**Hand-over note after the visit to a hospital group's works department**

They, and others like them, need an open skid diesel generator set as standby power for ventilated plant rooms. Expect 400 sets a year.

**What it has to do**
- Carry 350 kW at 0.8 power factor through any outage: 277/480 V, three phases and neutral, 60 Hz.
- Start unattended on a remote contact and be ready for load within 10 s, with the room at 5 °C. A 240 V supply is there while the set waits.
- Build up voltage after months at rest, and keep feeding a short circuit until the site's own breakers clear it.
- Work in room air up to 40 °C. The hot air leaves through a wall opening at one end.
- Keep vibration out of the floor.

**What it has to fit**
- The way in allows 5.1 m length, 2.4 m width and 2.4 m height. The crane takes 4.2 t, with the set dry.
- One long side faces the aisle. Controls, emergency stop, and oil and coolant checks belong there.
- Power cables rise from the floor under the other long side. They end in NEMA two-hole lugs (44.45 mm pitch, half-inch bolts) and need 280 mm below the terminals to bend.
- Some sites will add a canopy later. Leave 0.9 m of base free beyond the hot-air outlet. The canopy's front wall, up to 200 kg, stands on that end.

**Safety**
- No opening wider than 12 mm into fan, belts or other moving parts.
- Electrical parts to IP23.

**Who makes it:** we are a medium-sized power equipment builder. We have machining, sheet and plate work, winding, welding, electronics assembly and paint in house, with foundries, forges, moulders, extruders, platers and component dealers within reach.

## Design

## What the load asks for

350 kW at 0.8 power factor and 480 V is 350,000 / (1.732 × 480 × 0.8) = 526 A. I rate the set at 400 kW and 601 A. The engine must then give 400 kW, plus about 24 kW of alternator loss and 15 kW for the fan: 439 kW. I buy one of 454 kW.

The other cases are a lift at full weight, a short circuit, and a cold start.

## Decisions

**1. Four poles at 1,800 rpm.** This gives 60 Hz.
- Six poles at 1,200 rpm need half as much torque again. Engine and alternator, about 2.7 t together, would grow by some 1.3 t and take the set past the crane's 4.2 t.
- Two poles at 3,600 rpm would double the piston speed of a 157 mm stroke from 9.4 to 18.8 m/s, too fast for a diesel.

**2. Everything in one line.** Radiator, engine and alternator stand in a row, with the hot end toward the wall opening. A belt-driven pusher fan blows through the charge-air cooler first, then the radiator. A remote radiator would shorten the base, but it needs a powered fan and site pipework, and there is length to spare.

**3. One rigid power unit on four rubber mounts.** Engine and alternator bolt together. The front mounts carry 215 kg each (rated 300), the rear ones 1,120 kg each (rated 1,600). Mounts under the whole base would let radiator, cabinet and canopy sway too.

**4. A single-bearing alternator.** The engine has an SAE 1 housing and an SAE 14 flywheel. A cast adapter centres the alternator on the housing, and four 1.5 mm spring-steel discs drive the rotor. Two bearings would need another housing, a flexible coupling and an alignment job. Torque is 454,000 / 188.5 = 2,410 N m. The drive hub is pressed on a 90 mm seat with 0.09 mm interference and also has a key.

**5. The alternator's iron.** Each phase has four parallel paths of 18 turns. At 277 V and a winding factor of 0.83 the flux is 277 / (4.44 × 60 × 18 × 0.83) = 0.070 Wb a pole. Half of it passes a yoke at least 47 mm deep and 460 mm long, at about 1.6 T before allowing for lamination insulation. The air gap is 2.5 mm.

**6. Excitation that needs only speed.** A regulator fed from the output would starve in a short circuit. Eight magnets on the shaft's end feed it instead: 4.44 × 120 Hz × 176 turns × 0.00075 Wb = 70 V. This also starts the voltage after a long rest.

**7. Breaker box on the alternator, control cabinet on the skid.** Short cable leads rise from the winding to rigid 40 × 10 copper bars, which run to the breaker at 601 / 400 = 1.5 A/mm². A breaker on the skid would need flexible links for 600 A. The price is that the site's cables must follow the unit's movement. The cabinet stands on the aisle side, off the rubber, with its electronics away from the shaking.

**8. A folded base.** Two lipped channels, 305 high in 6 mm plate, are joined by six cross members. Even with the whole 35 kN midway between lugs 1,640 mm apart, each rail sees 7.2 kN m and about 30 MPa; S235 yields at 235 MPa. The base runs almost 1.1 m past the radiator, with canopy holes in its top flanges.

**9. Cooling pack fixed, engine moving.** The 990 mm fan turns in a 1,020 mm ring, so 15 mm is left for engine movement. Rubber hoses join the pipes. Boost of 2.5 bar on a 101.6 mm joint pushes with 2.0 kN, so a bolted link spans the hose at each cooler stub. At the engine, the charge-air hoses rely on beads and clips alone and can blow off: before release, each needs a restraint that still lets the engine move. Airflow is an estimated 10 m³/s; 235 kW from both cores warms it by about 20 K.

**10. Ready to start.** Two 12 V batteries in series turn a 24 V starter. The 240 V supply feeds their charger and a 2,700 W coolant heater.

**11. Guards that breathe.** Two welded halves enclose fan and belts. Their slots are 9 mm wide.

## Making 400 a year

- **Skid, boxes, guards:** nearly all laser and press brake. No tooling, so changes are quick. Tabs and rims are folded from the same sheet.
- **Adapter, rear shield, drive hub, rotor fan, charge cooler tanks:** sand cast, with draft and machining stock. Both adapter spigots are turned in one set-up, so they run true.
- **Laminations:** stamped. The stator alone takes 920 a set, 368,000 a year, which pays for a die.
- **Radiator tanks:** sawn from an extrusion, about 1.1 km a year. A pierced web inside ties the walls.
- **Expansion tank:** rotomoulded, because it is a closed hollow body.
- **Pipes:** mandrel bent, with turned hose ends welded on.
- **Bought:** engine, starter, mounts, cores, fan, batteries, charger, heater, bearing, breaker, set controller, transformers, hoses and fasteners.

## Order of assembly

1. Weld and paint the skid; fit mounts and heater.
2. Weld, stress-relieve and bore the alternator frame. Press in the wound stator and dowel it.
3. Build the rotor and thread it in. Add adapter, rear shield, exciters and rectifier.
4. Bolt the adapter to the engine, then the discs to the flywheel, through the adapter's air outlets. Fit screens and fan.
5. Lower the power unit on its mounts.
6. Slide the cooling pack over the fan; add guards, pipes and hoses.
7. Fit terminal board, breaker box, bars and dead front, then cabinet and batteries.
8. Wire, fill and test under load.

## Check against the brief

The model doesn't yet include the changes needed before release: it still lacks the charge-air hose restraints at the engine, the plates at the belt guard's back, the alternator's louvred inlet cover and outlet hood, and a main breaker specified for 100% load. It has no step for the coolant cap either.

| Target | Verdict |
|---|---|
| 350 kW, 277/480 V, 60 Hz | Engine and alternator met on ratings: 400 kW; heat run to be tested. Breaker not shown: a common 600 A one may carry only 80%, 480 A, without a break, and the load takes 526 A. Before release, specify one rated for 100% in this box. Long outages also need the site's fuel tank, and the engine maker must confirm 350 kW without a time limit |
| Ready in 10 s at 5 °C | To be tested; voltage build-up is estimated at 4 s. The remote contact has terminals in the cabinet |
| Build-up after rest, current in a short circuit | Excitation provided for; to be tested. The set's breaker must not open first: its delay has yet to be matched to the site's breakers |
| 40 °C air | To be tested |
| Vibration | To be tested |
| 5.1 × 2.4 × 2.4 m | Met: 4.63 × 2.13 (over the lifting lugs) × 2.10 m |
| 4.2 t dry | Met by estimate: 3.6 t; to be weighed |
| Aisle side | Met for controls, stop, dipstick and oil filler; the coolant cap is there too, but 2.05 m up, so it needs a step |
| Cable lugs, 280 mm to bend | Met: two 14.5 mm holes at 44.45 mm, 311 mm below the pads |
| 0.9 m free base | Met: just under 1.1 m |
| 200 kg canopy wall | Met: about 7 MPa in the front beam, against a yield of 235 MPa |
| Openings up to 12 mm | Met in guard panels and air screens (9 and 10 mm). **Missed** at the belt guard's back, where cut-outs leave 22 mm or more round the rocking engine. Before release, plates fixed to the engine must lap them, with no gap over 12 mm as it rocks |
| IP23 | **Missed** at the alternator: air slots are plain, without louvres, and the top ones face straight up, so slanting spray and even falling drops get in. Before release its inlet needs a louvred cover and its outlets a hood that opens only downward, and both the heat run and the spray test, still to be done, must include them. Not shown for cabinet and breaker box: the plain 8 mm slots in their side walls must prove to keep slanting spray out, or get hoods |

Trade-offs I accept:
- The breaker trips at 600 A, so there is no headroom at the full 400 kW rating.
- Three of the four large pipes have no bracket: their hoses hold them, with one tie link on each air pipe.
- The guards cost the fan an estimated 75 Pa.
- The oil filter is on the side away from the aisle.
- Guards, rails and beams are too large to tumble, so their cut edges need brushing by hand before coating.

design.py (build123d, millimetres) builds the pieces and their assembly, and ends with product, the parts list, where each made piece names the folder of its shop programs. Its other words: bodies: what moves as one, the first standing still; joins: how the copies of a body hold; joints: a tree, each at 0 in the pose drawn; stops: copies that meet at the end of a range; loops: pins that close a linkage; couples: gears, screws, belts and cables; followers: pushed along until they touch; springs: their two ends; order: each copy with the way it comes from, and how far; show: about six seconds of the product at work; stands: false if it is held, hung or bolted down; mounted: what a wall, door or bench holds; yearly: how many are made in a year; spec: the ratings, loads, sizes and flows of such a product; drives: what moves each axis; tools: tool points with their payload; harnesses: wires and cables with their ends, holds and runs, cut to length. Part 1 of 11:

FILE: design.py
"""Open skid diesel generator set: 400 kW, 277/480 V, 60 Hz at 1,800 rpm."""

import math
from collections import namedtuple
from functools import cache

from build123d import *


X, Y, Z = Vector(1, 0, 0), Vector(0, 1, 0), Vector(0, 0, 1)
CUT, KEEP = Mode.SUBTRACT, Mode.INTERSECT
SIDES = (-1, 1)  # control side, far side


def ring(radius, angles):
    """Places (y, z) on a circle about a shaft; 0 degrees is the far side, 90 the top."""
    return [(radius * math.cos(math.radians(a)), radius * math.sin(math.radians(a))) for a in angles]


def evenly(count, start=0):
    return [start + 360 * k / count for k in range(count)]


def grid(us, vs):
    return [(u, v) for u in us for v in vs]


# ---------------------------------------------------------------- sizes: skid (the product's frame)
SKID_L, SKID_W, RAIL_H, SKID_MID = 4630, 2000, 305, 625
RAIL_T, RAIL_R, RAIL_TOP, RAIL_SOLE, RAIL_LIP = 6, 8, 115, 100, 38
END_T, STIFFENER_T, LUG_T = 6, 8, 20
RAIL_L = SKID_L - 2 * END_T
WEB_Y = SKID_W / 2 - RAIL_TOP
STIFFENER_X, LUG_X = (-708, 923), (62, 1702)
CANOPY_HOLES = (1264, 1472, 1715, 1830, 1996, 2220, 2262)  # in the top flange, each way from the middle
ANCHOR_HOLES = (700, 2150)
DRAINS = ((215, 115), (350, 115))  # coolant and oil: x and z in the near web
Bearer = namedtuple("Bearer", "x width top depth t front_leg", defaults=[None])
FRONT_BEAM = Bearer(-1548, 266, RAIL_H, 290, 5, 200)
TIE_BEAM = Bearer(-854, 122, RAIL_H, 200, 5, 80)
TIE_BEAM_HOLES = [(x, s * y) for x, y in ((-35, 620), (-35, 280), (35, 240)) for s in SIDES]
COOLER_BEAM = Bearer(-405, 380, RAIL_H, 100, 5)
ENGINE_BEAM = Bearer(167, 194, 290, 120, 8)
ALTERNATOR_BEAM = Bearer(1740, 360, 245, 200, 6)
REAR_BEAM = Bearer(2790, 62, RAIL_H, 290, 5)
MOUNT_Y, MOUNT_H = 330, 35
Mount = namedtuple("Mount", "d pitch")
FRONT_MOUNT, REAR_MOUNT = Mount(150, 190), Mount(170, 200)  # they carry 215 and 1,120 kg each
FRONT_MOUNT_X, REAR_MOUNT_X, STOOL_H = 172, 1718, 100
SHELF_X, SHELF_BACK, SHELF_T = (1930, 2514), -595, 5
TRAY_X, TRAY_FLOOR, TRAY_BACK, TRAY_T = (443, 1543), 175, -565, 3
BATTERY_L, BATTERY_OVER_ALL, BATTERY_W, BATTERY_H, BATTERY_Y, BATTERY_X = 466, 527, 210, 230, -750, (727, 1259)
BATTERY_POSTS, POST_D = ((195, 60), (195, -60)), (19.5, 17.9)  # plus, minus
CLAMP_NOSE, CLAMP_Z = 38, 13.5
BATTERY_BASE_L, BATTERY_FOOT_W, BATTERY_FOOT_H, LEDGE_BEVEL = BATTERY_L - 8, 222, 20, 4  # the base and its hold-down ledges
CLAMP_L, BAY_CLAMP_T, CLAMP_FOOT, CLAMP_TOE, CLAMP_TRAVEL, CLAMP_BOLT_X = 270, 4, 40, 33, 8, 100  # the battery clamp, and its travel each way
CLAMP_PAD, PAD_SQUEEZE = (250, 15, 3), 0.5
LOCATOR_L, LOCATOR_W, LOCATOR_FINGER, LOCATOR_T, LOCATOR_TRAVEL = 96, 46, (20, 110), 5, (5, 55)  # its travel inward and outward
HOOK_REACH, HOOK_LEG, HOOK_L = 28, 24, 1080
TRAY_WALL, TRAY_GUSSET_X, HEATER_GUSSET_X, TRAY_GUSSET_T = 2 - WEB_Y, (590, 1130, 1400), 910, 5
TRAY_DRAINS = [(x, -660) for x in range(543, 1444, 100)]
BAY_BOLT_Y = TRAY_BACK - 32
BATTERY_BOLTS, LOCATOR_BOLTS = ([(x + s * reach, BAY_BOLT_Y) for x in BATTERY_X for s in SIDES] for reach in (CLAMP_BOLT_X, BATTERY_BASE_L / 2))
HEATER = Pos(900, -330, 408) * Rot(0, -8, 0)
HEATER_BRACKET_Y, BRACKET_T = -275, 6
HEATER_TAIL_D, HEATER_TAIL_BORE = 16, 12.5
HEATER_KNEE, HEATER_RISE = Vector(170, 0, 70), Vector(0, 20, 1).normalized()  # the outlet elbow's corner, and the way in which it points
HEATER_BOLTS = ((-40, -68), (40, -68))  # x and z on the heater's foot
HEATER_HOLES = [(p.X, p.Z) for p in ((HEATER * Pos(u, 0, v)).position for u, v in HEATER_BOLTS)]

# ---------------------------------------------------------------- sizes: cooling pack (z from the fan's axis)
FAN_Z, FAN_D, FAN_X, FAN_BLADES = 1162, 990, -135, 8
COOLER = Pos(0, 0, FAN_Z)
COOLER_TURNED = COOLER * Rot(180, 0, 0)  # the pack is the same after half a turn about the fan
PACK_Y, PLATE_T, PLATE_X, PLATE_Z = 700, 3, (-592, -397), (-832, 935)
FOOT_X, FOOT_L, FOOT_H, FOOT_T, FOOT_PITCH, FOOT_BOLT_Y = -421, 334, 95, 5, 135, 42
CORE_Y = 672
WATER_X, WATER_Z, WATER_TANK_H, TANK_T, TANK_R = (-585, -499), 676, 105, 4, 7
TANK_WEB_Z, TANK_WEB_HOLE, TANK_WEB_HOLES = WATER_Z + 40, 40, [(sum(WATER_X) / 2, y) for y in range(-600, 601, 60)]
AIR_X, AIR_Z = (-492, -402), 590
AIR_POST_D, AIR_POSTS = 9, [(y, AIR_Z + 32) for y in range(-600, 601, 60)] + [(y, AIR_Z + 100) for y in (360, 420, 480)]
WATER_D, AIR_D, PIPE_WALL, AIR_WALL, HOSE_WALL = 70, 101.6, 3, 4, 5
WATER_PORT, AIR_PORT = (-60, 720), (560, 699)  # y and z of the upper stubs
PORT_DEPTH = TANK_T + 1  # the water port notches the tank's web, and so opens on both sides of it
WATER_STUB_END, AIR_STUB_END, JOINT_GAP = -405, -245, 16
WATER_HOSE_L, AIR_HOSE_L, CLIP_W, SMALL_CLIP_W = 140, 114, 16, 9
BEAD_AT, BEAD_W, BEAD_H = 9, 10, 1.5  # hose beads, SAE J1231
PIPE_END_L = 20  # a turned end carries the bead of each pipe; it is butt welded on and the seam dressed
HUMP_H, HUMP_W = 7, 22  # of the charge-air hoses
LINK_X, LINK_OUT, LINK_W, LINK_T = (-335, -150), 74, 25, 5  # a link across the hose at each cooler stub takes the boost's thrust
LINK_HOLES, LINK_BOSS_D, LINK_BOSS_H, LINK_TAP = [(x, 0) for x in LINK_X], 20, 29, 18
WATER_BOLTS, TANK_TAP = [(-542, 706), (-542, 750)], 17
AIR_BOLTS = [(-474, 651), (-424, 651)]
SHEET_T = 2
SHROUD_X, SHROUD_Z, ROOF_X0, ORIFICE_X, FAN_RING_D, FAN_RING_L = (-447, -112), 587, -394, -200, 1020, 70
SHROUD_BOLTS = [(-420, z) for z in (-550, -276, 0, 276, 550)]
ROOF_BOLTS = [(-355, 568), (-250, 555), (-154, 568)]
STAY_BOLT, PLATE_SPARE = (-361, 397), (-461, 729)
GUARD_BOLTS = [(-127, z) for z in (-450, 0, 450)]
GUARD_X, GUARD_Z, BELT_GUARD_X, BELT_GUARD_Y = (-140, -18), (-617, SHROUD_Z), 223, 470
DAMPER_COVER_X, GUARD_STEP = 241, -265  # below the step the guard's back stands out behind the crank damper
GUARD_THROAT, SPINDLE_ROOM, NOTCH_HALF, NOTCH_END = 95, 78, 50, 325  # cut-outs, 22 and more clear of the engine as it rolls
GUARD_KNEE, GUARD_LEAN, GUARD_SLOPE = 280, 15, 30
GUARD_HALF = PACK_Y + SHEET_T - 1
GUARD_TOP_BOLTS = (-220, 220)  # y from the middle of each half
STIFFENERS_AT, STIFFENER_BOLTS = ((88, -134), (88, 255)), ((-57, 0), (57, 0))
GUARD_SPARES = ((-2, 39), (162, 39))  # they blank the holes for options
STAY_X, STAY_Y, STAY_W, STAY_T, STAY_LEG = 120, 170, 40, 4, 50  # under each belt guard
SLOT_L, SLOT_W, SLOT_PITCH = 22, 9, (26, 14)
LONG_SLOT_L, LONG_SLOT_PITCH = 48, 52  # in the guards' backs, roofs and floors; with the sides they open 1.1 m2 to the fan
BOTTLE_NECK, BOSS_D, BOSS_H = (-500, -314), 22, 22
BOTTLE_X, BOTTLE_Y, BOTTLE_TOP, BOTTLE_WALL, NECK_D, NECK_BORE, NECK_H = (-590, -378), (-520, 480), 860, 8, 48, 32, 16
BOTTLE_CELLS, CELL_PITCH, BOTTLE_EDGE, FLUTE_W, FLUTE_DEPTH = 12, 84, 12, 36, 6
WELL_L, WELL_W, WELL_DRAFT = 118, 12, 2  # wells between the cells tie the tank's roof to its floor
BLEED_AT, BLEED_HOLE, BLEED_RISE = (-542, 630), 6, 10  # the vent of the radiator's top tank, and the drain of the bottom one
EAR_W, EAR_L, EAR_T, EAR_REACH, EAR_SLIDE = 50, 54, 10, 30, (3, 7)  # an ear slides so far as the tank shrinks and grows
BOTTLE_BOLTS = [(-528, y + s * EAR_REACH) for s, y in zip(SIDES, BOTTLE_Y)]
BUSH_D, BUSH_BORE, BUSH_L, BUSH_FLANGE_D, BUSH_FLANGE_T = 16, 9, EAR_T + 0.3, 28, 3

# ---------------------------------------------------------------- sizes: engine (z from the crankshaft)
SHAFT_Z = 715
ENGINE = Pos(0, 0, SHAFT_Z)
RPM, ENGINE_KW = 1800, 454
BORE, STROKE, ROD_L, BORE_PITCH, LINER_D = 130, 157, 240, 156, 148
CYLINDER_X = [435 + BORE_PITCH * k for k in range(6)]
FIRING = (1, 5, 3, 6, 2, 4)
CYCLE = [(20 - 120 * FIRING.index(k + 1)) % 720 for k in range(6)]  # each cylinder's crank degrees past its firing dead centre
THROWS = [angle % 360 for angle in CYCLE]
MAIN_D, PIN_D, WRIST_D, SHELL_D, CAP_W, CAP_Y, CAP_BOLT_Y = 108, 89, 52, 114, 27.5, 98, 76
BLOCK_X, BLOCK_Y, PAN_RAIL, DECK, HEAD_TOP, BASE_TOP, COVER_TOP = (350, 1300), 170, -110, 387, 535, 653, 731
GEAR_CASE_X, GEAR_X, GEAR_MODULE, CRANK_TEETH, CAM_TEETH = 265, (305, 340), 4, 48, 96
CAM_Y = -125
CAM_Z = math.sqrt((GEAR_MODULE * (CRANK_TEETH + CAM_TEETH) / 2) ** 2 - CAM_Y**2)
MESH_ANGLE = math.degrees(math.atan2(CAM_Z, CAM_Y))
CAM_BASE, CAM_LIFT, CAM_NOSE, ROLLER_R, VALVE_X, VALVE_Y = 28, 9, 15, 13, 30, 26
CAM_PEAKS = {-VALVE_X: 460, 0: 30, VALVE_X: 258}  # inlet, injector, exhaust: x from the bore and crank degrees of full lift
ROCKER_ARM, ROCKER_Z, ROCKER_PAD_R = -CAM_Y / 2, 622, 16
ROCKER_AXIS = (-ROCKER_ARM, ROCKER_Z)
IDLER_TEETH, PUMP_TEETH, FUEL_PUMP_TEETH, RING_TEETH, PINION_TEETH = 32, 24, 19, 123, 12
OIL_GEAR_X, OIL_GEAR_TEETH, OIL_GEAR_MODULE, RING_GEAR_X = (362, 400), 18, 2.5, (1335, 1357)
CRANK_PULLEY_D, FAN_PULLEY_D, CHARGER_PULLEY_D = 176, 220, 70
FAN_RISE, CHARGING_AXIS = FAN_Z - SHAFT_Z, (270, 330)
FAN_BOLTS = ring(62, evenly(6))
JOCKEY_AXIS, JOCKEY_D, JOCKEY_PIVOT, JOCKEY_LOCK = (125, 190), 76, (45, 300), (-45, 300)  # on the fan belt's slack side
CHARGING_PIVOT, CHARGING_EAR, STRAP_FOOT = (235, 250), (270, 422), (150, 400)  # the charging alternator swings on its lower ear
ADJUSTER_T, ADJUSTER_TAP = 8, 18
THERMOSTAT_X, THERMOSTAT_TOP = 288, 765
THERMOSTAT_SEAT, THERMOSTAT_LIFT = 618, 14
PUMP_INLET = Vector(420, 400, 45)
SUPPORT_BACK = 300  # the rear face of the front support
TURBO_Y, TURBO_Z, COMPRESSOR_OUT = 410, 462, Vector(1086, 500, 640)
INLET_CORNER, INLET_KNEE, INLET_LEG = Vector(832, -320, 475), Vector(498, -440, 164), 134
INLET_WAY = (INLET_KNEE - INLET_CORNER).normalized()
STARTER_AXIS, SOLENOID_AXIS, STARTER_FACE, STARTER_FLANGE_T = (-280, -85), (-296, 30), 1272, 22
STARTER_BOLTS, STARTER_TAP = [(STARTER_AXIS[0] + y, STARTER_AXIS[1] + z) for y, z in ring(76, evenly(3, 25))], 24
STARTER_NOSE_D, STARTER_NOSE_END, PINION_SHAFT_D, PINION_THROW, CLUTCH_D, CLUTCH_L = 60, 1300, 24, 26, 44, 12
SHIFT_X, SHIFT_TIP_R, SHIFT_T, SHIFT_PIN_D, SHIFT_FOOT, PLUNGER_D, SPLINE_FLATS = 1224, 6, 8, 8, 17, 30, 14  # the starter's shift lever, plunger and splines

# ---------------------------------------------------------------- sizes: alternator (x from the flywheel housing's face)
HOUSING_X = 1436
ALTERNATOR = Pos(HOUSING_X, 0, SHAFT_Z)
PILOT_D, HOUSING_BOLTS = 511.18, ring(530.2 / 2, evenly(12, 15))  # SAE 1 housing
DISC_D, DISC_FLOOR, DISC_BOLTS = 466.72, -25.4, ring(438.15 / 2, evenly(8, 22.5))  # SAE 14 flywheel
DISC_T, DISCS, CLAMP_T = 1.5, 4, 8
HUB_X, HUB_R, HUB_PILOT_R, HUB_BOSS_R, HUB_FLANGE_X = (DISC_FLOOR + DISCS * DISC_T, 75), 130, 60, 85, 12
HUB_BOLTS, HUB_CHAMFER, BLOWER_BOLTS, BLOWER_TAP = ring(108, evenly(8)), 1.5, ring(68, evenly(6)), 26
BLOWER_R, BLOWER_BORE, BLOWER_SEAT_R, BLOWER_T, BLOWER_BLADES = 285, 50.1, 92, 12, 13
BLOWER_WEB, BLOWER_CREST, BLOWER_STOCK = (HUB_X[1] + 2, HUB_X[1] + BLOWER_T), 124, 2.5
BLOWER_EYE, BLOWER_SHROUD_T, BLOWER_GAP = 186, 3, 2
FLANGE_R, ADAPTER_L, RING_T, RING_BORE = 357, 150, 20, 292
REGISTER_R, REGISTER_L, SPIGOT_PLAY, DRAFT = 316, 6, 0.05, math.tan(math.radians(2))
ADAPTER_BORE, ADAPTER_ROOM, ADAPTER_LAND, DRUM_BORE = 244, (15, 122), (18, 281), 339
ADAPTER_TAP, OUTLET_X = 21, (25, 112)
BARREL_R, BARREL_T, BARREL_X = 320, 8, (ADAPTER_L + RING_T, 984)
SHIELD_X = BARREL_X[1] + RING_T
BARREL_PLATE, FRAME_MOUTH = 10, 313  # the barrel is bored from thicker plate; the stator pack passes the rings
ADAPTER_BOLTS = ring(339, (15, 45, 75, 105, 135, 165, 195, 255, 285, 345))
SHIELD_BOLTS, COVER_BOLTS = ring(339, evenly(8, 22.5)), ring(312, evenly(6))
OUTLETS = [(28, 56), (69, 111), (124, 152), (186, 226), (245, 295), (314, 354)]  # the adapter's windows, degrees
SCREEN_T, SCREEN_X, SCREEN_BOLTS, SCREEN_BOLT_X = 1.5, (16, 166), {"upper": (14, 166), "lower": (235, 305)}, 83
SCREEN_START, SCREEN_ARC = {"upper": 0.5, "lower": 180.5}, 179
GUSSET_X, GUSSET_T, SOLE_T, SOLE_Y, SOLE_HOLE, EYE_T = (174, 380), 10, 15, (190, 385), 18, 15
GUSSET_KNEE, GUSSET_TOP, GUSSET_TIE, PEG_DEPTH = (SOLE_Y[1], -290), (335, -135), 26, 10  # a tie mount stands in the slanted edge
SOLE_Z = ALTERNATOR_BEAM.top + STOOL_H + MOUNT_H - SHAFT_Z
CORE_X, STATOR_R, STATOR_BORE, AIR_GAP, SLOTS = (344, 804), 290, 200, 2.5, 48
CORE_L, CORE_MID, LAMINATION_T = CORE_X[1] - CORE_X[0], sum(CORE_X) / 2, 0.5
SLOT_R, SLOT_WIDTH, SLOT_WEDGE_T, OVERHANG, OVERHANG_R = (204, 241), 14, 2, 115, 268
LINER_T, LINER_CUFF, ARMATURE_CUFF = 0.5, 8, 3  # aramid between windings and cores, and how far it stands out
RIB_ANGLES, RIB_W, RIB_SEAT, RIB_L = evenly(6), 40, 288, CORE_L + 24
RIB_X, RIB_LEAD = (CORE_MID - RIB_L / 2, CORE_MID + RIB_L / 2), (3, 0.5)
DOWEL_X, DOWEL_D, DOWEL_L, BARREL_SEAM = (700, 780), 12, 24, 300  # two dowels in each rib carry a short circuit's torque; the seam lies between two ribs
LEAD_WINDOW, LEAD_WINDOW_X = (65, 125), (828, 920)  # degrees and x of the opening in the barrel
LINE_LEAD_X, STAR_LEAD_X, LEAD_Y, LUG_PITCH, LEAD_HOLE = 848, 897, range(-100, 101, 40), 40, 19  # the twelve stator leads
POLE_W, SHOE_W, SHOE_Z, COIL_T, END_PLATE_T, PACKER_T = 130, 224, 155, 40, 5, 5
DAMPER_D, DAMPER_L, DAMPERS = 10, CORE_L + 14, ring(188, [a + 9 * k - 22.5 for a in evenly(4) for k in range(6)])
SUPPORT_W, SUPPORT_T, SUPPORT_L = 60, 20, CORE_L + 100  # a flat bar through each pole shoe, over both ends of its coil
WEDGE_L, WEDGE_PITCH, WEDGE_WALL, WEDGE_PAD_W = 60, 200, 6, 48
COIL_TOP, COLLAR_SLIT_Y = SHOE_Z - 2 * LINER_T, 50  # two collars lie under each pole shoe
Key = namedtuple("Key", "x length width height seat_d")
HUB_KEY, CORE_KEY, EXCITER_KEY = Key(25, 90, 25, 14, 90), Key(574, 280, 28, 16, 110), Key(1104, 40, 20, 12, 70)
SHRINK, HUB_SHRINK, EXCITER_GRIP, KEY_GRIP = 0.06, 0.09, 0.02, 0.04  # the drive hub's fit alone holds 3.5 times the engine's torque
BEARING_X, BEARING_BORE, BEARING_D, BEARING_W = 1000, 75, 160, 37  # 6315
BEARING_GRIP, CIRCLIP_X, CIRCLIP_GROOVE = 0.02, BEARING_X + BEARING_W, (72, 2.65)  # DIN 471
BEARING_PLAY, CREEP_RING_X, CREEP_CORD = 0.04, BEARING_X + BEARING_W / 2, 3
SHIELD_WEB, SHIELD_HUB, SHIELD_HUB_R, SHIELD_EYE_R = (SHIELD_X - 2, SHIELD_X + 13), (BEARING_X - 8, BEARING_X + 46), 100, 70
EXCITER_X, EXCITER_R, EXCITER_POLES, EXCITER_SLOTS = (1075, 1125), 110, 8, 24
EXCITER_YOKE, EXCITER_BOLTS, EXCITER_TAP, EXCITER_OVERHANG = (145, 172), ring(158, evenly(4, 45)), 27, 24
EXCITER_HUB_X, EXCITER_HUB_R, EXCITER_SHOULDER_R, EXCITER_GROOVE_D = (EXCITER_X[0] - 6, EXCITER_X[1] + 6), 60, 66, 67
PULLER_HOLES, PULLER_TAP = ring(48, evenly(2)), 24  # M12
PILLARS, PILLAR_R, PILLAR_LIP = ring(163, evenly(4, 45)), 18, 5  # they carry the exciter field
SHAFT_END, SHAFT_BORE, SHAFT_WINDOW, SHAFT_TAP = 1165, 18, (880, 940), 22  # the field leads run in the bore
PMG_X, PMG_SPACER_D, PMG_SPIGOT_D, PMG_SPIGOT_L, PMG_BOLT_HOLE = (1169, 1185), 20, 11, 3, 8.5  # the pilot exciter's stack, behind the exciter
MAGNET_T, MAGNET_ARC, MAGNET_BAND_T, MAGNET_GLUE = 4, 34, 0.5, 0.05
WHEEL_R, WHEEL_X, WHEEL_BOSS_R, RECTIFIER_X = EXCITER_R - MAGNET_BAND_T - MAGNET_T, (SHAFT_END - 4, PMG_X[1] + 2), 40, 1199  # the magnet wheel
RECTIFIER_T, RECTIFIER_R, SINK_R, SINK_GAP, DIODE_ANGLES = 10, 110, (40, 90), 12, (55, 90, 125)
RECTIFIER_BOLTS, SINK_BOLTS, DIODES, SINK_TERMINAL = ring(22, evenly(4, 45)), ring(75, (20, 160)), ring(75, DIODE_ANGLES), (0, 50)
DIODE_LEADS, DIODE_H, RING_LUG_T = ring(96, DIODE_ANGLES), 26, 1
COVER_R, COVER_X, COVER_TAP = 300, (SHIELD_X + 16, 1270), 14
EARTH_BOSS_H, EARTH_BOSS_D, EARTH_BOSS_X, EARTH_BOSS_ANGLE = 20, 25, (434, 560), -20
BOX_X, BOX_Y, BOX_Z, WALL_T = (425, 960), (-337, 450), (70, 654), 3
BOX_BOLTS = grid((BOX_X[0] + 19, BOX_X[1] - 19), (110, 270, 420, 575))
LID_TOP = BOX_Z[1] + 2 * SHEET_T
LID_SEAL, LID_UPSTAND, FOAM_SQUEEZE, ROOF_EAVE = (10, 10), 8, 3, 90  # the lid's upstand presses a foam strip under the breaker box's eave
LID_Y = (BOX_Y[0] - 2 * SHEET_T - 0.5, BOX_Y[1] - LID_SEAL[0] + FOAM_SQUEEZE)
LID_BOLTS = [(y, BOX_Z[1] - 13) for y in (-250, 350)]
HATCH, HATCH_W, HATCH_H = (-70, 452), 320, 156
HATCH_BOLTS = grid((-146, 146), (-50, 50))
SPARE_BOLTS = ((267, 403), (106, 365), (-240, 240))  # they blank the holes for options
REGULATOR_HOLES = grid((-57.5, 57.5), (-50, 50))
REGULATOR_SIZE, BOARD_CORNER, PCB_T, STANDOFF_D = (140, 125), 3, 1.6, 4.2
BAR_W, BAR_T, POLE_PITCH, POST_H, TALL_POST_H = 40, 10, 70, 40, 100
BREAKER_X, BREAKER_Z, BREAKER_SIZE, BREAKER_PAD, ESCUTCHEON = 600, 240, (210, 268, 94), 118, 105
TOGGLE_PIVOT, TOGGLE_W, TOGGLE_T, TOGGLE_THROW = (0, 50), 32, 20, 30
PHASE_X = {"U": BREAKER_X - POLE_PITCH, "V": BREAKER_X, "W": BREAKER_X + POLE_PITCH}
LINE_PAD_Z, LOAD_PAD_Z, PAD_LAP = BREAKER_Z + BREAKER_PAD, BREAKER_Z - BREAKER_PAD, 15
BAR_HOLES = {"lug": 13.5, "post": 9, "tap": 5, "breaker": 11, "pad": 14.5}
NEUTRAL_X = 770
BOARD_Y, BOARD_Z, BOARD_T, LEDGE_W, LEDGE_T = (-290, 380), 340, 12, 40, 8
BOARD_TOP = BOARD_Z + BOARD_T
BAR_Y = BOX_Y[1] + SHEET_T + POST_H
LOAD_POST_Z, NEMA_HOLES, PAD_END = 81, (44.45, 0), -17  # NEMA two-hole pads, with 311 below them in which the site's cables bend
FAR_POST_Y, TAP_Y, CT_Y, CT_T = 350, 166, (185, 235, 185), 30
Bar = namedtuple("Bar", "x z lugs posts foot")  # its middle and underside, y of its lugs and posts, z of its end in the breaker box
BARS = {phase: Bar(x, BOARD_TOP + POST_H, LEAD_Y[2 * k:2 * k + 2], (LEAD_Y[2 * k + 1] + LUG_PITCH, FAR_POST_Y), LINE_PAD_Z - PAD_LAP)
        for k, (phase, x) in enumerate(PHASE_X.items())}
BARS["N"] = Bar(NEUTRAL_X, BOARD_TOP + TALL_POST_H, LEAD_Y, (LEAD_Y[0] - LUG_PITCH, FAR_POST_Y), PAD_END)
BAR_POSTS = [(bar.x, y) for bar in BARS.values() for y in bar.posts]
LOAD_POSTS = [(bar.x, LOAD_POST_Z) for bar in BARS.values()]
CABLE_LUG_L, CABLE_LUG_D, PALM_T = 70, 21, 5
BOARD_BOLTS = grid((BOX_X[0] + WALL_T + LEDGE_W / 2, BOX_X[1] - WALL_T - LEDGE_W / 2), (BOARD_Y[0] + 15, BOARD_Y[1] - 15))
BREAKER_FEET = grid((-POLE_PITCH / 2, POLE_PITCH / 2), (-85, 85))
BREAKER_SCREWS = [(BREAKER_X + u, BREAKER_Z + v) for u, v in BREAKER_FEET]
DEAD_FRONT_Y, DEAD_FRONT_FLAT, DEAD_FRONT_RIM = 552, 140, (756, 476)  # its middle, and the height of its bends and its edges from the box's middle
DEAD_FRONT_W, DEAD_FRONT_SCREW_X, FRONT_LEDGE_W = 491, 234, 42
EXCITER_WAY, FUSE_RAIL, FUSE_RAIL_L, FUSE_W = (872, -150), (860, 255), 110, 17.5  # on the terminal board
FUSE_RAIL_SCREWS = [(FUSE_RAIL[0] + s * (FUSE_RAIL_L / 2 - 10), FUSE_RAIL[1]) for s in SIDES]
# tie mounts on the terminal board: x, y and the heading of the loom
BOARD_TIES = {"u": (600, 308, 0), "v": (680, 308, 0), "w": (770, 308, 0), "corner": (934, 270, 90), "middle": (934, 80, 90), "near": (934, -160, 90),
              "sense 1": (720, -235, 0), "sense 2": (600, -235, 0), "field 1": (690, -190, 0), "field 2": (570, -190, 0), "taps": (805, TAP_Y, 0)}
TIE_H, TIE_HOLE, SENSE_PORT = 7, 6.4, (860, 420)  # x and z of the gland behind the cabinet
BOX_STUD = (-312, 490)  # y and z of the earth stud in the terminal box, beside the board
EARTH_Z, EARTH_BOLTS, EARTH_BAR = -270, (560, 820), (30, 10)
EARTH_BAR_X, EARTH_WAYS = (EARTH_BOLTS[0] - 20, EARTH_BOLTS[1] + 20), [EARTH_BOLTS[0] + 52 * k for k in range(1, 5)]

# ---------------------------------------------------------------- sizes: cabinet and breaker box (from the front lower left corner)
Case = namedtuple("Case", "at w d h sill latches strap")  # strap: the height of the stud for the door's earth strap
CABINET = Case(Pos(1957, -822, RAIL_H), 530, 215, 1105, 142, (289, 948), 232)
BREAKER_BOX = Case(ALTERNATOR * Pos(BOX_X[1], 764, -330) * Rot(0, 0, 180), BOX_X[1] - BOX_X[0], 314, 1000, 0, (200, 800), 400)
RETURN_W, DOOR_D, DOOR_GAP, LATCH_X, HINGE_D, HINGE_IN, DOOR_SWING = 20, 25, 3, 57, 12, 130, 120
SEAL_W, SEAL_T, SEAL_LINE = 16, 10, 18  # the foam in each door, and its middle from the door's edge
GUTTER_H = DOOR_GAP + DOOR_D - SHEET_T - SEAL_T + FOAM_SQUEEZE
DOUBLER_W, DOUBLER_L, DOUBLER_T, DOUBLER_HOLES = 66, 195, 6, [(0, -75), (0, 75)]  # on the cabinet's floor, along each side wall
DOUBLERS = [(CABINET.w / 2 + s * (CABINET.w / 2 - SHEET_T - DOUBLER_W / 2), CABINET.d / 2) for s in SIDES]
CABINET_BOLTS = [(x + u, y + v) for x, y in DOUBLERS for u, v in DOUBLER_HOLES]
CHARGER_AT, CHARGER_BOLTS = (117, 303), grid((-75, 75), (-142, 142))  # y and z on the left wall
CHARGER_BLANKS = ((-95, 32), (-95, 70))
CONDUIT_PORTS, BLANK_PORTS, SERVICE_PORT = ((131, 873), (180, 934)), ((91, 515), (71, 486), (124, 49)), (85, 970)
CONDUIT_D, CLIP_RISE, SINGLE_EYE, TWIN_EYES, WALL_CLIP = 28.3, 18, (26,), (36, 67), (96, 680)
GEAR_PLATE_BOLTS, PLATE_BOSS_D, PLATE_BOSS_H = grid((60, 470), (330, 990)), 16, 16
DIN_Z, DIN_X, DIN_L = (370, 575, 780), 265, 340
Device = namedtuple("Device", "w h deep nose shoulder clamps")  # for a 35 mm rail; clamps: how many on each side
TERMINAL, END_CLIP = Device(6.2, 47.7, 42, 33.4, 31.5, 1), Device(8, 44, 30, 30, 24, 0)
CONTROL_BREAKER, CONTACTOR = Device(35.6, 85, 68, 45, 44, 2), Device(35.6, 85, 60, 45, 44, 4)
RELAY, FUSE_HOLDER = Device(15.8, 80, 70, 32, 30, 2), Device(FUSE_W, 78, 60, 45, 40, 1)
# the terminals of each strip, from the left
STRIPS = {"mains": ("L", "N", "PE", "PE", "PE", "HEAT_N", "HEAT_L"),
          "battery": ("FUSED", "BAT-"),
          "alternator": ("REMOTE", "0V", "0V", "TRIP", "IU", "IV", "IW", "ICOM", "SU", "SV", "SW", "SN"),
          "engine": ("KEY", "0V", "RUN", "LEVEL", "CAN_H", "CAN_L", "+24V", "0V", "START", "D+"),
          "supply": ("+24V",) * 5 + ("0V",) * 8}
STRIP_AT = {"mains": (0, 122), "battery": (0, 205), "alternator": (0, 315), "engine": (2, 150), "supply": (2, 290)}  # rail and x
SWITCHGEAR_X, RELAY_X = 122, 310  # on the middle rail
LOW_LOOM, HIGH_LOOM = 462, 690
# tie mounts on the gear plate and pads on the door: x, height and the heading of the loom
PLATE_TIES = {"low 1": (95, LOW_LOOM, 0), "low 2": (165, LOW_LOOM, 0), "left": (55, 575, 90), "high 1": (95, 665, 0),
              "low 3": (395, LOW_LOOM, 0), "right": (468, 560, 90), "high 2": (245, HIGH_LOOM, 0), "high 3": (395, HIGH_LOOM, 0), "upper left": (55, 800, 90)}
DOOR_TIES = {"hinge": (400, 740, 90), "stop": (235, 715, 0), "lamps": (100, 785, 90)}
SENSE_BACK_PORT, HEATER_PORT, FLOOR_PORT = (360, 235), (160, 250), (265, 110)
BATTERY_FUSE, TRAY_CLIP = (1130, 222), (1525, 232)  # x and z on the tray's back
# on the door: x and height as on the cabinet
Panel = namedtuple("Panel", "x z w h")
CONTROLLER, STOP_PLATE = Panel(271, 955, 290, 238), Panel(269, 779, 238, 102)
ANNUNCIATOR, HOLDER = Panel(146, 561, 150, 274), Panel(383, 550, 236, 298)
STOP_X, SOUNDER_X = 181, 355
CONTROLLER_SCREWS = [p for p in grid((-137, 0, 137), (-111, 0, 111)) if p != (0, 0)]
CONTROLLER_STUDS = grid((-116, 116), (-87, 87))
STOP_SCREWS, ANNUNCIATOR_SCREWS = grid((-110, 110), (-42, 42)), grid((-67, 67), (-128, 128))
LAMP_BOARD_SCREWS, HOLDER_SCREWS = grid((-48, 48), (-108, 108)), grid((-90, 90), (-120, 110))
LAMPS = grid((8, 22), [-97.5 + 13 * k for k in range(16)])
LAMP_BOARD_SIZE, BEZEL_T, BEZEL_ROOM, BEZEL_TAP, LEGEND_DEPTH = (108, 230), 12, 6, 8, 1
CONTROLLER_BACK, CONTROLLER_SOCKETS = -52, {"volts": (80, -45, 7), "amps": (80, 20, 4), "dc": (5, -45, 12), "door": (-70, -45, 6)}  # x, y and poles

# ---------------------------------------------------------------- features
AXES = {"X": X, "Y": Y, "Z": Z}


def spot(axis, u, v, along):
    """A point from its place along an axis and the two other coordinates, in the order x, y, z."""
    return Vector(*{"X": (along, u, v), "Y": (u, along, v), "Z": (u, v, along)}[axis])


def bent_line(points, radii, closed=False):
    """Straights through the points, with an arc of the given radius in each corner."""
    points, corners, edges = [Vector(p) for p in points], [], []
    for k, (p, r) in enumerate(zip(points, radii)):
        if r and (closed or 0 < k < len(points) - 1):
            a, b = (points[k - 1] - p).normalized(), (points[(k + 1) % len(points)] - p).normalized()
            half = math.acos(a.dot(b)) / 2
            corners.append((p + a * (r / math.tan(half)), p + (a + b).normalized() * (r / math.sin(half) - r), p + b * (r / math.tan(half))))
        else:
            corners.append((p,))
    for corner, following in zip(corners, corners[1:] + [corners[0] if closed else None]):
        if len(corner) == 3:
            edges.append(Edge.make_three_point_arc(*corner))
        if following and (following[0] - corner[-1]).length > 1e-6:
            edges.append(Edge.make_line(corner[-1], following[0]))
    return Wire(edges)


def sketch(axis, outline, along):
    """A face square to the axis; each corner is (u, v) or (u, v, radius)."""
    return Face(bent_line([spot(axis, *c[:2], along) for c in outline], [c[2] if len(c) > 2 else 0 for c in outline], True))


def oblong(u0, u1, v0, v1, r=0):
    return [(u0, v0, r), (u1, v0, r), (u1, v1, r), (u0, v1, r)]


def bevelled(u0, u1, v0, v1, c):
    """The same, with its corners cut off."""
    return [(u0 + c, v0), (u1 - c, v0), (u1, v0 + c), (u1, v1 - c), (u1 - c, v1), (u0 + c, v1), (u0, v1 - c), (u0, v0 + c)]


def centred(u, v, w, h, r=0):
    return oblong(u - w / 2, u + w / 2, v - h / 2, v + h / 2, r)


def swung(outline, angle):
    c, s = math.cos(math.radians(angle)), math.sin(math.radians(angle))
    return [(u * c - v * s, u * s + v * c, *r) for u, v, *r in outline]


def prisms(axis, outlines, start, end, mode=Mode.ADD):
    extrude([sketch(axis, o, min(start, end)) for o in outlines], abs(end - start), AXES[axis], mode=mode)


def prism(axis, outline, start, end, mode=Mode.ADD):
    prisms(axis, [outline], start, end, mode)


def rounds(axis, places, d, start, end, mode=Mode.ADD):
    """Round bosses of diameter d along an axis."""
    faces = [Face(Wire.make_circle(d / 2, Plane(spot(axis, *p, min(start, end)), z_dir=AXES[axis]))) for p in places]
    extrude(faces, abs(end - start), AXES[axis], mode=mode)


def holes(axis, places, d, start, end):
    rounds(axis, places, d, start, end, CUT)


CENTRE = [(0, 0)]


def hexagons(axis, places, flats, start, end):
    prisms(axis, [[(u + a, v + b) for a, b in ring(flats / math.sqrt(3), evenly(6))] for u, v in places], start, end)


def lump(xs, ys, zs, r, mode=Mode.ADD):
    """A cast or moulded block with all its edges rounded."""
    box = Solid.make_box(xs[1] - xs[0], ys[1] - ys[0], zs[1] - zs[0], Plane((xs[0], ys[0], zs[0])))
    add(box.fillet(r, box.edges()), mode=mode)


def turned(profile, at=(0, 0, 0), way=X, mode=Mode.ADD):
    """A body of revolution; each corner is (along, radius) or (along, radius, fillet)."""
    plane = Plane(at, z_dir=way)
    corners = [plane.from_local_coords((c[1], 0, c[0])) for c in profile]
    revolve(Face(bent_line(corners, [c[2] if len(c) > 2 else 0 for c in profile], True)), Axis(at, way), mode=mode)


def stepped(steps, at=(0, 0, 0), way=X, mode=Mode.ADD):
    """A solid shaft from (start, diameter, end, diameter, end, ...)."""
    profile = [(s, d / 2) for a, d, b in zip(steps[::2], steps[1::2], steps[2::2]) for s in (a, b)]
    turned([(steps[0], 0), *profile, (steps[-1], 0)], at, way, mode)


def boss_outline(d, high):
    """The turned outside of a weld boss, from its free end."""
    return [(high, d / 2 - 0.5), (high - 0.5, d / 2), (0, d / 2)]


def weld_boss(d, high, screw):
    turned([*boss_outline(d, high), (0, screw / 2), (high, screw / 2)], way=Z)


def piped(points, d, bend, bore=0, mode=Mode.ADD):
    """A tube, hose or rod through the points, with bends of one radius."""
    plane = Plane(points[0], z_dir=Vector(points[1]) - Vector(points[0]))
    section = Face(Wire.make_circle(d / 2, plane), [Wire.make_circle(bore / 2, plane)] if bore else [])
    sweep(section, bent_line(points, [bend] * len(points)), mode=mode)


def folded(axis, line, t, start, end, r=None):
    """Sheet bent along the axis: line runs on one face, the metal lies to its left, r is the inside radius."""
    r, points = r or t, [Vector(*p) for p in line]
    ways = [(b - a).normalized() for a, b in zip(points, points[1:])]
    face, back = [], []
    for p, a, b in zip(points, ways[:1] + ways, ways + ways[-1:]):
        turn = a.cross(b).Z
        q = p + Z.cross(a + b) * (t / (1 + a.dot(b)))
        face.append((p.X, p.Y, 0 if abs(turn) < 1e-9 else r + t * (turn > 0)))
        back.append((q.X, q.Y, 0 if abs(turn) < 1e-9 else r + t * (turn < 0)))
    prism(axis, face + back[::-1], start, end)


def tray(xs, ys, depth, t, upstand=0):
    """A pan with its outer face on z = 0, its rims folded down and its corners closed up to their reliefs; the +y rim may be turned up."""
    relief, gap = 2 * t + 0.5, t + 0.5
    far = [(ys[1] - t, upstand), (ys[1] - t, 0)] if upstand else [(ys[1], -depth), (ys[1], 0)]
    folded("Y", [(xs[1], -depth), (xs[1], 0), (xs[0], 0), (xs[0], -depth)], t, ys[0] + relief, ys[1] - relief)
    folded("X", [*far, (ys[0], 0), (ys[0], -depth)], t, xs[0] + relief, xs[1] - relief)
    prisms("Z", [oblong(x, x + t, ys[0] + gap, ys[1] - gap) for x in (xs[0], xs[1] - t)], -depth, -relief)
    prisms("Z", [oblong(xs[0] + gap, xs[1] - gap, y, y + t) for y in (ys[0], ys[1] - t)[:1 if upstand else 2]], -depth, -relief)


def slots(us, vs, under=lambda u: math.inf):
    """The outlines of a field of guard slots in staggered rows, below an optional sloping edge."""
    found = []
    for row in range(int((vs[1] - vs[0] - SLOT_W) // SLOT_PITCH[1]) + 1):
        u, v = us[0] + SLOT_PITCH[0] / 2 * (row % 2), vs[0] + row * SLOT_PITCH[1]
        while u + SLOT_L <= us[1] and v + SLOT_W <= under(u + SLOT_L):
            found.append(oblong(u, u + SLOT_L, v, v + SLOT_W))
            u += SLOT_PITCH[0]
    return found


def long_slots(us, vs):
    """The outlines of a field of long slots in straight rows, centred between its edges."""
    columns, rows = int((us[1] - us[0] - LONG_SLOT_L) // LONG_SLOT_PITCH), int((vs[1] - vs[0] - SLOT_W) // SLOT_PITCH[1])
    return [centred(sum(us) / 2 + LONG_SLOT_PITCH * (column - columns / 2), sum(vs) / 2 + SLOT_PITCH[1] * (row - rows / 2), LONG_SLOT_L, SLOT_W)
            for row in range(rows + 1) for column in range(columns + 1)]


def perforated(fields, t):
    """Punches fields of slots; each field is (place, axis, outlines, face), and the sheet runs t along the axis from that face."""
    blanks, panels = [], []
    for place, axis, outlines, face in fields:
        rows = {}
        for (u0, v, _), (u1, _, _), *_ in outlines:
            rows.setdefault(v, []).extend((u0, u1))
        left, low, high = min(min(us) for us in rows.values()) - 1, min(rows) - 1, max(rows) + SLOT_W + 1
        right = max(max(us) for us in rows.values())
        shoulder = max(v for v, us in rows.items() if max(us) >= right - SLOT_PITCH[0] / 2) + SLOT_W + 1
        steps = [(max(max(rows[w]) for w in rows if w >= v) + 1, v + k) for v in sorted(rows) if v > shoulder for k in (SLOT_W + 1 - SLOT_PITCH[1], SLOT_W + 1)]
        edge = sketch(axis, list(dict.fromkeys([(left, low), (right + 1, low), (right + 1, shoulder), *steps, (left, high)])), face)
        mesh = Face(edge.outer_wire(), [Wire.make_polygon([spot(axis, u, v, face) for u, v, _ in o]) for o in outlines])
        blanks.append(place * Solid.extrude(edge, AXES[axis] * t))
        panels.append(place * Solid.extrude(mesh, AXES[axis] * t))
    add(blanks, mode=CUT)
    add(panels)


def sector(r0, r1, a0, a1, r=0):
    """The outline that takes an arc between two angles out of a ring."""
    outer = ring(r1, [a0 + (a1 - a0) * k / 4 for k in range(5)])
    return outer + ([(*p, r) for p in ring(r0, (a1, a0))] if r0 else [(0, 0)])


def mirrored(part, about=Plane.XZ):
    with BuildPart() as other:
        add(part.mirror(about))
    return other.part


# ---------------------------------------------------------------- standard parts
PITCH = {3: 0.5, 4: 0.7, 5: 0.8, 6: 1, 8: 1.25, 10: 1.5, 12: 1.75, 16: 2}
FLANGE_HEAD = {6: (10, 6.6, 14.2), 8: (13, 8.1, 18), 10: (15, 9.2, 22.3), 12: (16, 11.5, 26.6), 16: (21, 14.4, 35)}  # DIN 6921
FLANGE_NUT = {5: (8, 11.8), 6: (10, 14.2), 8: (13, 17.9), 10: (15, 21.8), 12: (18, 26)}  # DIN 6923
WELD_NUT = {5: (9, 4), 6: (10, 5), 8: (14, 6.5), 10: (17, 8)}  # DIN 929
CONICAL_WASHER = {10: (10.5, 23, 2.5), 12: (13, 29, 3)}  # DIN 6796


def make_flange_bolt(d, length):
    flats, high, flange = FLANGE_HEAD[d]
    with BuildPart() as bolt:
        turned([(-length, 0), (-length, d / 2), (0, d / 2), (0, flange / 2), (0.15 * d, flange / 2), (0.3 * d, 0.48 * flats), (0.3 * d, 0)], way=Z)
        hexagons("Z", CENTRE, flats, 0.1 * d, high)
    return bolt.part


def make_weld_nut(d):
    flats, high = WELD_NUT[d]
    with BuildPart() as nut:
        hexagons("Z", CENTRE, flats, 0, high)
        holes("Z", CENTRE, d, 0, high)
    return nut.part


def make_flange_nut(d):
    flats, flange = FLANGE_NUT[d]
    with BuildPart() as nut:
        turned([(0, 0), (0, flange / 2), (0.15 * d, flange / 2), (0.3 * d, 0.48 * flats), (0.3 * d, 0)], way=Z)
        hexagons("Z", CENTRE, flats, 0.1 * d, d)
        holes("Z", CENTRE, d, 0, d)
    return nut.part


def make_cap_screw(d, length):
    with BuildPart() as screw:
        stepped((-length, d, 0, 1.5 * d + 1, d), way=Z)
        prism("Z", ring(0.45 * d, evenly(6)), d / 2, d, CUT)
    return screw.part


def make_pan_screw(d, length):
    head, high = {3: (5.6, 2.4), 4: (8, 3.1), 5: (9.5, 3.7)}[d]
    with BuildPart() as screw:
        rounds("Z", CENTRE, head, 0, high)
        with Locations((0, 0, high - 1.6 * d)):
            Sphere(1.6 * d, mode=KEEP)
        rounds("Z", CENTRE, d, -length, 0)
        for angle in (0, 90):
            prism("Z", swung(centred(0, 0, 0.9 * d, 0.2 * d), angle), high / 2, high, CUT)
    return screw.part


def make_standoff():
    with BuildPart() as standoff:
        turned(oblong(0, 8, 1.5, STANDOFF_D / 2), way=Z)
    return standoff.part

def bead_outline(r):
    """Over a hose bead on the radius r, from the pipe's mouth inward."""
    return [(BEAD_AT - BEAD_W / 2, r), (BEAD_AT - 1, r + BEAD_H), (BEAD_AT + 1, r + BEAD_H), (BEAD_AT + BEAD_W / 2, r)]


def hose_bead(d, mouth, inward, mode=Mode.ADD):
    outline = bead_outline(d / 2)
    turned([(outline[0][0], d / 2 - 1), *outline, (outline[-1][0], d / 2 - 1)], mouth, inward, mode)


def pipe_mouths(way):
    """Both ends of a pipe, each with the way into it."""
    return [(way[0], (way[1] - way[0]).normalized()), (way[-1], (way[-2] - way[-1]).normalized())]


def between_ends(way):
    """The bent tube of a pipe, between its two welded ends."""
    first, last = (mouth + inward * PIPE_END_L for mouth, inward in pipe_mouths(way))
    return [first, *way[1:-1], last]


def make_coupler(d, length, humped=False):
    """A straight hose, about its middle; a hump lets it follow the engine on its mounts."""

    def face(r, half):
        return [(-length / 2, r), *[(-half, r, 3), (0, r + HUMP_H, half - 3), (half, r, 3)] * humped, (length / 2, r)]

    with BuildPart() as hose:
        turned(face(d / 2, HUMP_W / 2) + face(d / 2 + HOSE_WALL, HUMP_W / 2 + 4)[::-1], way=Z)
    return hose.part


def make_hose_clip(d, width=CLIP_W):
    """A worm-drive band for a hose of outside diameter d, its screw housing toward +x."""
    with BuildPart() as clip:
        turned(oblong(-width / 2, width / 2, d / 2, d / 2 + 1), way=Z)
        stepped((-width, 0.9 * width, width, 0.55 * width, 1.6 * width), (d / 2 + 0.45 * width + 0.3, 0, 0), Y)
    return clip.part


# ---------------------------------------------------------------- skid
def make_side_rail():
    """y = 0 is the web's inner face; the flanges point to -y."""
    with BuildPart() as rail:
        section = [(-RAIL_SOLE, 0), (0, 0), (0, RAIL_H), (-RAIL_TOP, RAIL_H), (-RAIL_TOP, RAIL_H - RAIL_LIP)]
        folded("X", section, RAIL_T, -RAIL_L / 2, RAIL_L / 2, RAIL_R)
        holes("Z", [(s * x, -60) for x in CANOPY_HOLES for s in SIDES], 14, RAIL_H - RAIL_T, RAIL_H)
        holes("Z", [(s * x, -58) for x in ANCHOR_HOLES for s in SIDES], 22, 0, RAIL_T)
        holes("Y", [(x - SKID_MID, z) for x, z in DRAINS], 20, -RAIL_T, 0)  # tapped M20 x 1.5
    return rail.part


def rail_filler(edge):
    """The outline of a plate inside the rail, its corners snipped clear of the bends, with the given free edge."""
    web, top, lip = -RAIL_T, RAIL_H - RAIL_T, RAIL_T - RAIL_TOP
    return [(lip, RAIL_H - RAIL_LIP - 1), (lip, top - 10), (lip + 10, top), (web - 10, top), (web, top - 10), (web, RAIL_T + 10), (web - 10, RAIL_T), (-RAIL_SOLE, RAIL_T), *edge]


def make_rail_stiffener():
    with BuildPart() as plate:
        prism("X", rail_filler([]), -STIFFENER_T / 2, STIFFENER_T / 2)
    return plate.part


def make_lifting_lug():
    with BuildPart() as lug:
        prism("X", rail_filler([(-178, 130, 50), (-178, 220, 50), (-122, RAIL_H - RAIL_LIP - 1)]), -LUG_T / 2, LUG_T / 2)
        holes("X", [(-118, 176)], 56, -LUG_T / 2, LUG_T / 2)
    return lug.part


def make_rail_end_plate():
    with BuildPart() as plate:
        prism("X", [(0, 0, 6), (0, RAIL_H, 6), (-RAIL_TOP, RAIL_H, 12), (-RAIL_TOP, 160), (-RAIL_SOLE + 12, 0, 6)], -END_T / 2, END_T / 2)
    return plate.part


def beam(size):
    """A cross member, open downward, about the middle of its top face."""
    half = size.width / 2
    folded("Y", [(half, -size.depth), (half, 0), (-half, 0), (-half, -(size.front_leg or size.depth))], size.t, -WEB_Y, WEB_Y, 1.25 * size.t)


def make_front_beam():
    with BuildPart() as member:
        beam(FRONT_BEAM)
        holes("Z", [(-95, y) for y in (-830, -450, -90, 90, 450, 830)], 14, -FRONT_BEAM.t, 0)
    return member.part


def make_tie_beam():
    with BuildPart() as member:
        beam(TIE_BEAM)
        holes("Z", TIE_BEAM_HOLES, 10, -TIE_BEAM.t, 0)
    return member.part


FOOT_BOLTS = grid((FOOT_X - FOOT_PITCH, FOOT_X + FOOT_PITCH), [s * (PACK_Y + FOOT_T - FOOT_BOLT_Y) for s in SIDES])
MOUNT_BOLT_Y = [s * MOUNT_Y + k * FRONT_MOUNT.pitch / 2 for s in SIDES for k in SIDES]


def make_cooler_beam():
    with BuildPart() as member:
        beam(COOLER_BEAM)
        holes("Z", [(x - COOLER_BEAM.x, y) for x, y in FOOT_BOLTS], 12, -COOLER_BEAM.t, 0)
    return member.part


def make_engine_beam():
    with BuildPart() as member:
        beam(ENGINE_BEAM)
        holes("Z", [(FRONT_MOUNT_X - ENGINE_BEAM.x, y) for y in MOUNT_BOLT_Y], 10, -ENGINE_BEAM.t, 0)
        holes("Z", [(STAY_X - ENGINE_BEAM.x, s * STAY_Y) for s in SIDES], 8, -ENGINE_BEAM.t, 0)
    return member.part


def make_alternator_beam():
    with BuildPart() as member:
        beam(ALTERNATOR_BEAM)
    return member.part


def make_rear_beam():
    """A channel that opens to the rear."""
    half, depth, t = REAR_BEAM.width / 2, REAR_BEAM.depth, REAR_BEAM.t
    with BuildPart() as member:
        folded("Y", [(half, 0), (-half, 0), (-half, -depth), (half, -depth)], t, -WEB_Y, WEB_Y, 1.25 * t)
        holes("Z", [(6, y) for y in (-820, -280, 280, 820)], 14, -t, 0)
    return member.part


def mount_bolts(size):
    return [(0, s * size.pitch / 2) for s in SIDES]


def make_mount_stool():
    """A length of rectangular tube, about the mount's axis on its top face."""
    with BuildPart() as stool:
        prism("X", oblong(-125, 125, -STOOL_H, 0, 12), -120, 175)
        prism("X", oblong(-117, 117, 8 - STOOL_H, -8, 4), -120, 175, CUT)
        holes("Z", mount_bolts(REAR_MOUNT), 10, -8, 0)
    return stool.part


def make_cabinet_shelf():
    x0, x1 = SHELF_X
    corner = CABINET.at.position
    with BuildPart() as shelf:
        folded("Y", [(x1, -150), (x1, 0), (x0, 0), (x0, -150)], SHELF_T, -WEB_Y, SHELF_BACK, 1.25 * SHELF_T)
        holes("Z", [(corner.X + x, corner.Y + y) for x, y in CABINET_BOLTS], 12, -SHELF_T, 0)
        holes("Z", [(corner.X + FLOOR_PORT[0], corner.Y + FLOOR_PORT[1])], 60, -SHELF_T, 0)  # cable ways
        prism("X", centred(corner.Y + FLOOR_PORT[1], -65, 50, 90, 24), x0, x0 + SHELF_T, CUT)
    return shelf.part


def make_battery_tray():
    """Hangs from the near rail's top flange, and lies on gussets."""
    wall, floor = TRAY_WALL, TRAY_FLOOR - TRAY_T
    with BuildPart() as pan:
        folded("X", [(wall - 26, RAIL_H), (wall, RAIL_H), (wall, floor), (TRAY_BACK, floor), (TRAY_BACK, floor + 70)], TRAY_T, *TRAY_X)
        holes("Z", BATTERY_BOLTS + LOCATOR_BOLTS + TRAY_DRAINS, 10, floor, TRAY_FLOOR)
        holes("Y", [BATTERY_FUSE, TRAY_CLIP], 8, TRAY_BACK - TRAY_T, TRAY_BACK)
    return pan.part


def make_tray_gusset(reach):
    """Stands out from the rail's web under the battery tray"""
    top = TRAY_FLOOR - TRAY_T
    with BuildPart() as gusset:
        prism("X", [(-WEB_Y, 20), (25 - WEB_Y, 20), (reach, top - 25), (reach, top), (-WEB_Y, top)], -TRAY_GUSSET_T / 2, TRAY_GUSSET_T / 2)
    return gusset.part


LEDGE_REACH = BATTERY_FOOT_W / 2 + BATTERY_FOOT_H - LEDGE_BEVEL  # where a ledge's 45 degree bevel would meet the floor, from the battery's middle
CLAMP_KNEE = BATTERY_Y + LEDGE_REACH + (CLAMP_PAD[2] - PAD_SQUEEZE) * math.sqrt(2)


def make_battery_hook():
    """A vee on the tray's wall; ledges from 17 to 24 high wedge under its sloping face"""
    foot = BATTERY_Y - LEDGE_REACH - TRAY_WALL - TRAY_T
    nose = HOOK_REACH - foot
    with BuildPart() as hook:
        back = nose + HOOK_REACH - TRAY_T
        folded("X", [(foot + 1, 1), (HOOK_REACH, nose), (TRAY_T, back), (TRAY_T, back + HOOK_LEG)], TRAY_T, -HOOK_L / 2, HOOK_L / 2)
    return hook.part


def make_battery_clamp():
    """About its knee. Slid up until its toe rides on the inner ledge and then bolted flat, it wedges the battery down and under the hook"""
    with BuildPart() as clamp:
        folded("X", [*ring(CLAMP_TOE, [135]), (0, 0), (CLAMP_FOOT, 0)], BAY_CLAMP_T, -CLAMP_L / 2, CLAMP_L / 2)
        prisms("Z", [centred(s * CLAMP_BOLT_X, BAY_BOLT_Y - CLAMP_KNEE, 9, 9 + 2 * CLAMP_TRAVEL, 4.5) for s in SIDES], 0, BAY_CLAMP_T, CUT)
    return clamp.part


def make_clamp_pad():
    """At its free thickness"""
    long, wide, thick = CLAMP_PAD
    with BuildPart() as pad:
        prism("Z", oblong(-long / 2, long / 2, 0, wide), -thick, 0)
    return pad.part


def make_battery_locator():
    """About its bolt; it slides along the tray's back until its finger meets the battery's end"""
    (wide, long), (inward, outward), back = LOCATOR_FINGER, LOCATOR_TRAVEL, TRAY_BACK - 2 * TRAY_T - 0.5 - BAY_BOLT_Y
    with BuildPart() as stop:
        prism("Z", [(wide, back, 3), (wide - LOCATOR_L, back, 5), (wide - LOCATOR_L, back - LOCATOR_W, 5), (0, back - LOCATOR_W, 10), (0, back - long, 5), (wide, back - long, 5)], 0, LOCATOR_T)
        prism("Z", oblong(-outward - 4.5, inward + 4.5, -4.5, 4.5, 4.5), 0, LOCATOR_T, CUT)
    return stop.part


def battery_post(d, place, mode=Mode.ADD):
    turned([(0, 0), (0, d / 2), (17, d / 2 - 17 / 18), (17, 0)], place, Z, mode)


def make_post_clamp(d):
    """A moulded battery terminal; the cable leaves it along +x."""
    with BuildPart() as clamp:
        turned([(0, 0), (0, 18), (27, 18, 7), (27, 0)], way=Z)
        turned([(0, 0), (0, 12.5), (CLAMP_NOSE, 9.5), (CLAMP_NOSE, 0)], (0, 0, CLAMP_Z))
        battery_post(d, (0, 0, 0), CUT)
    return clamp.part
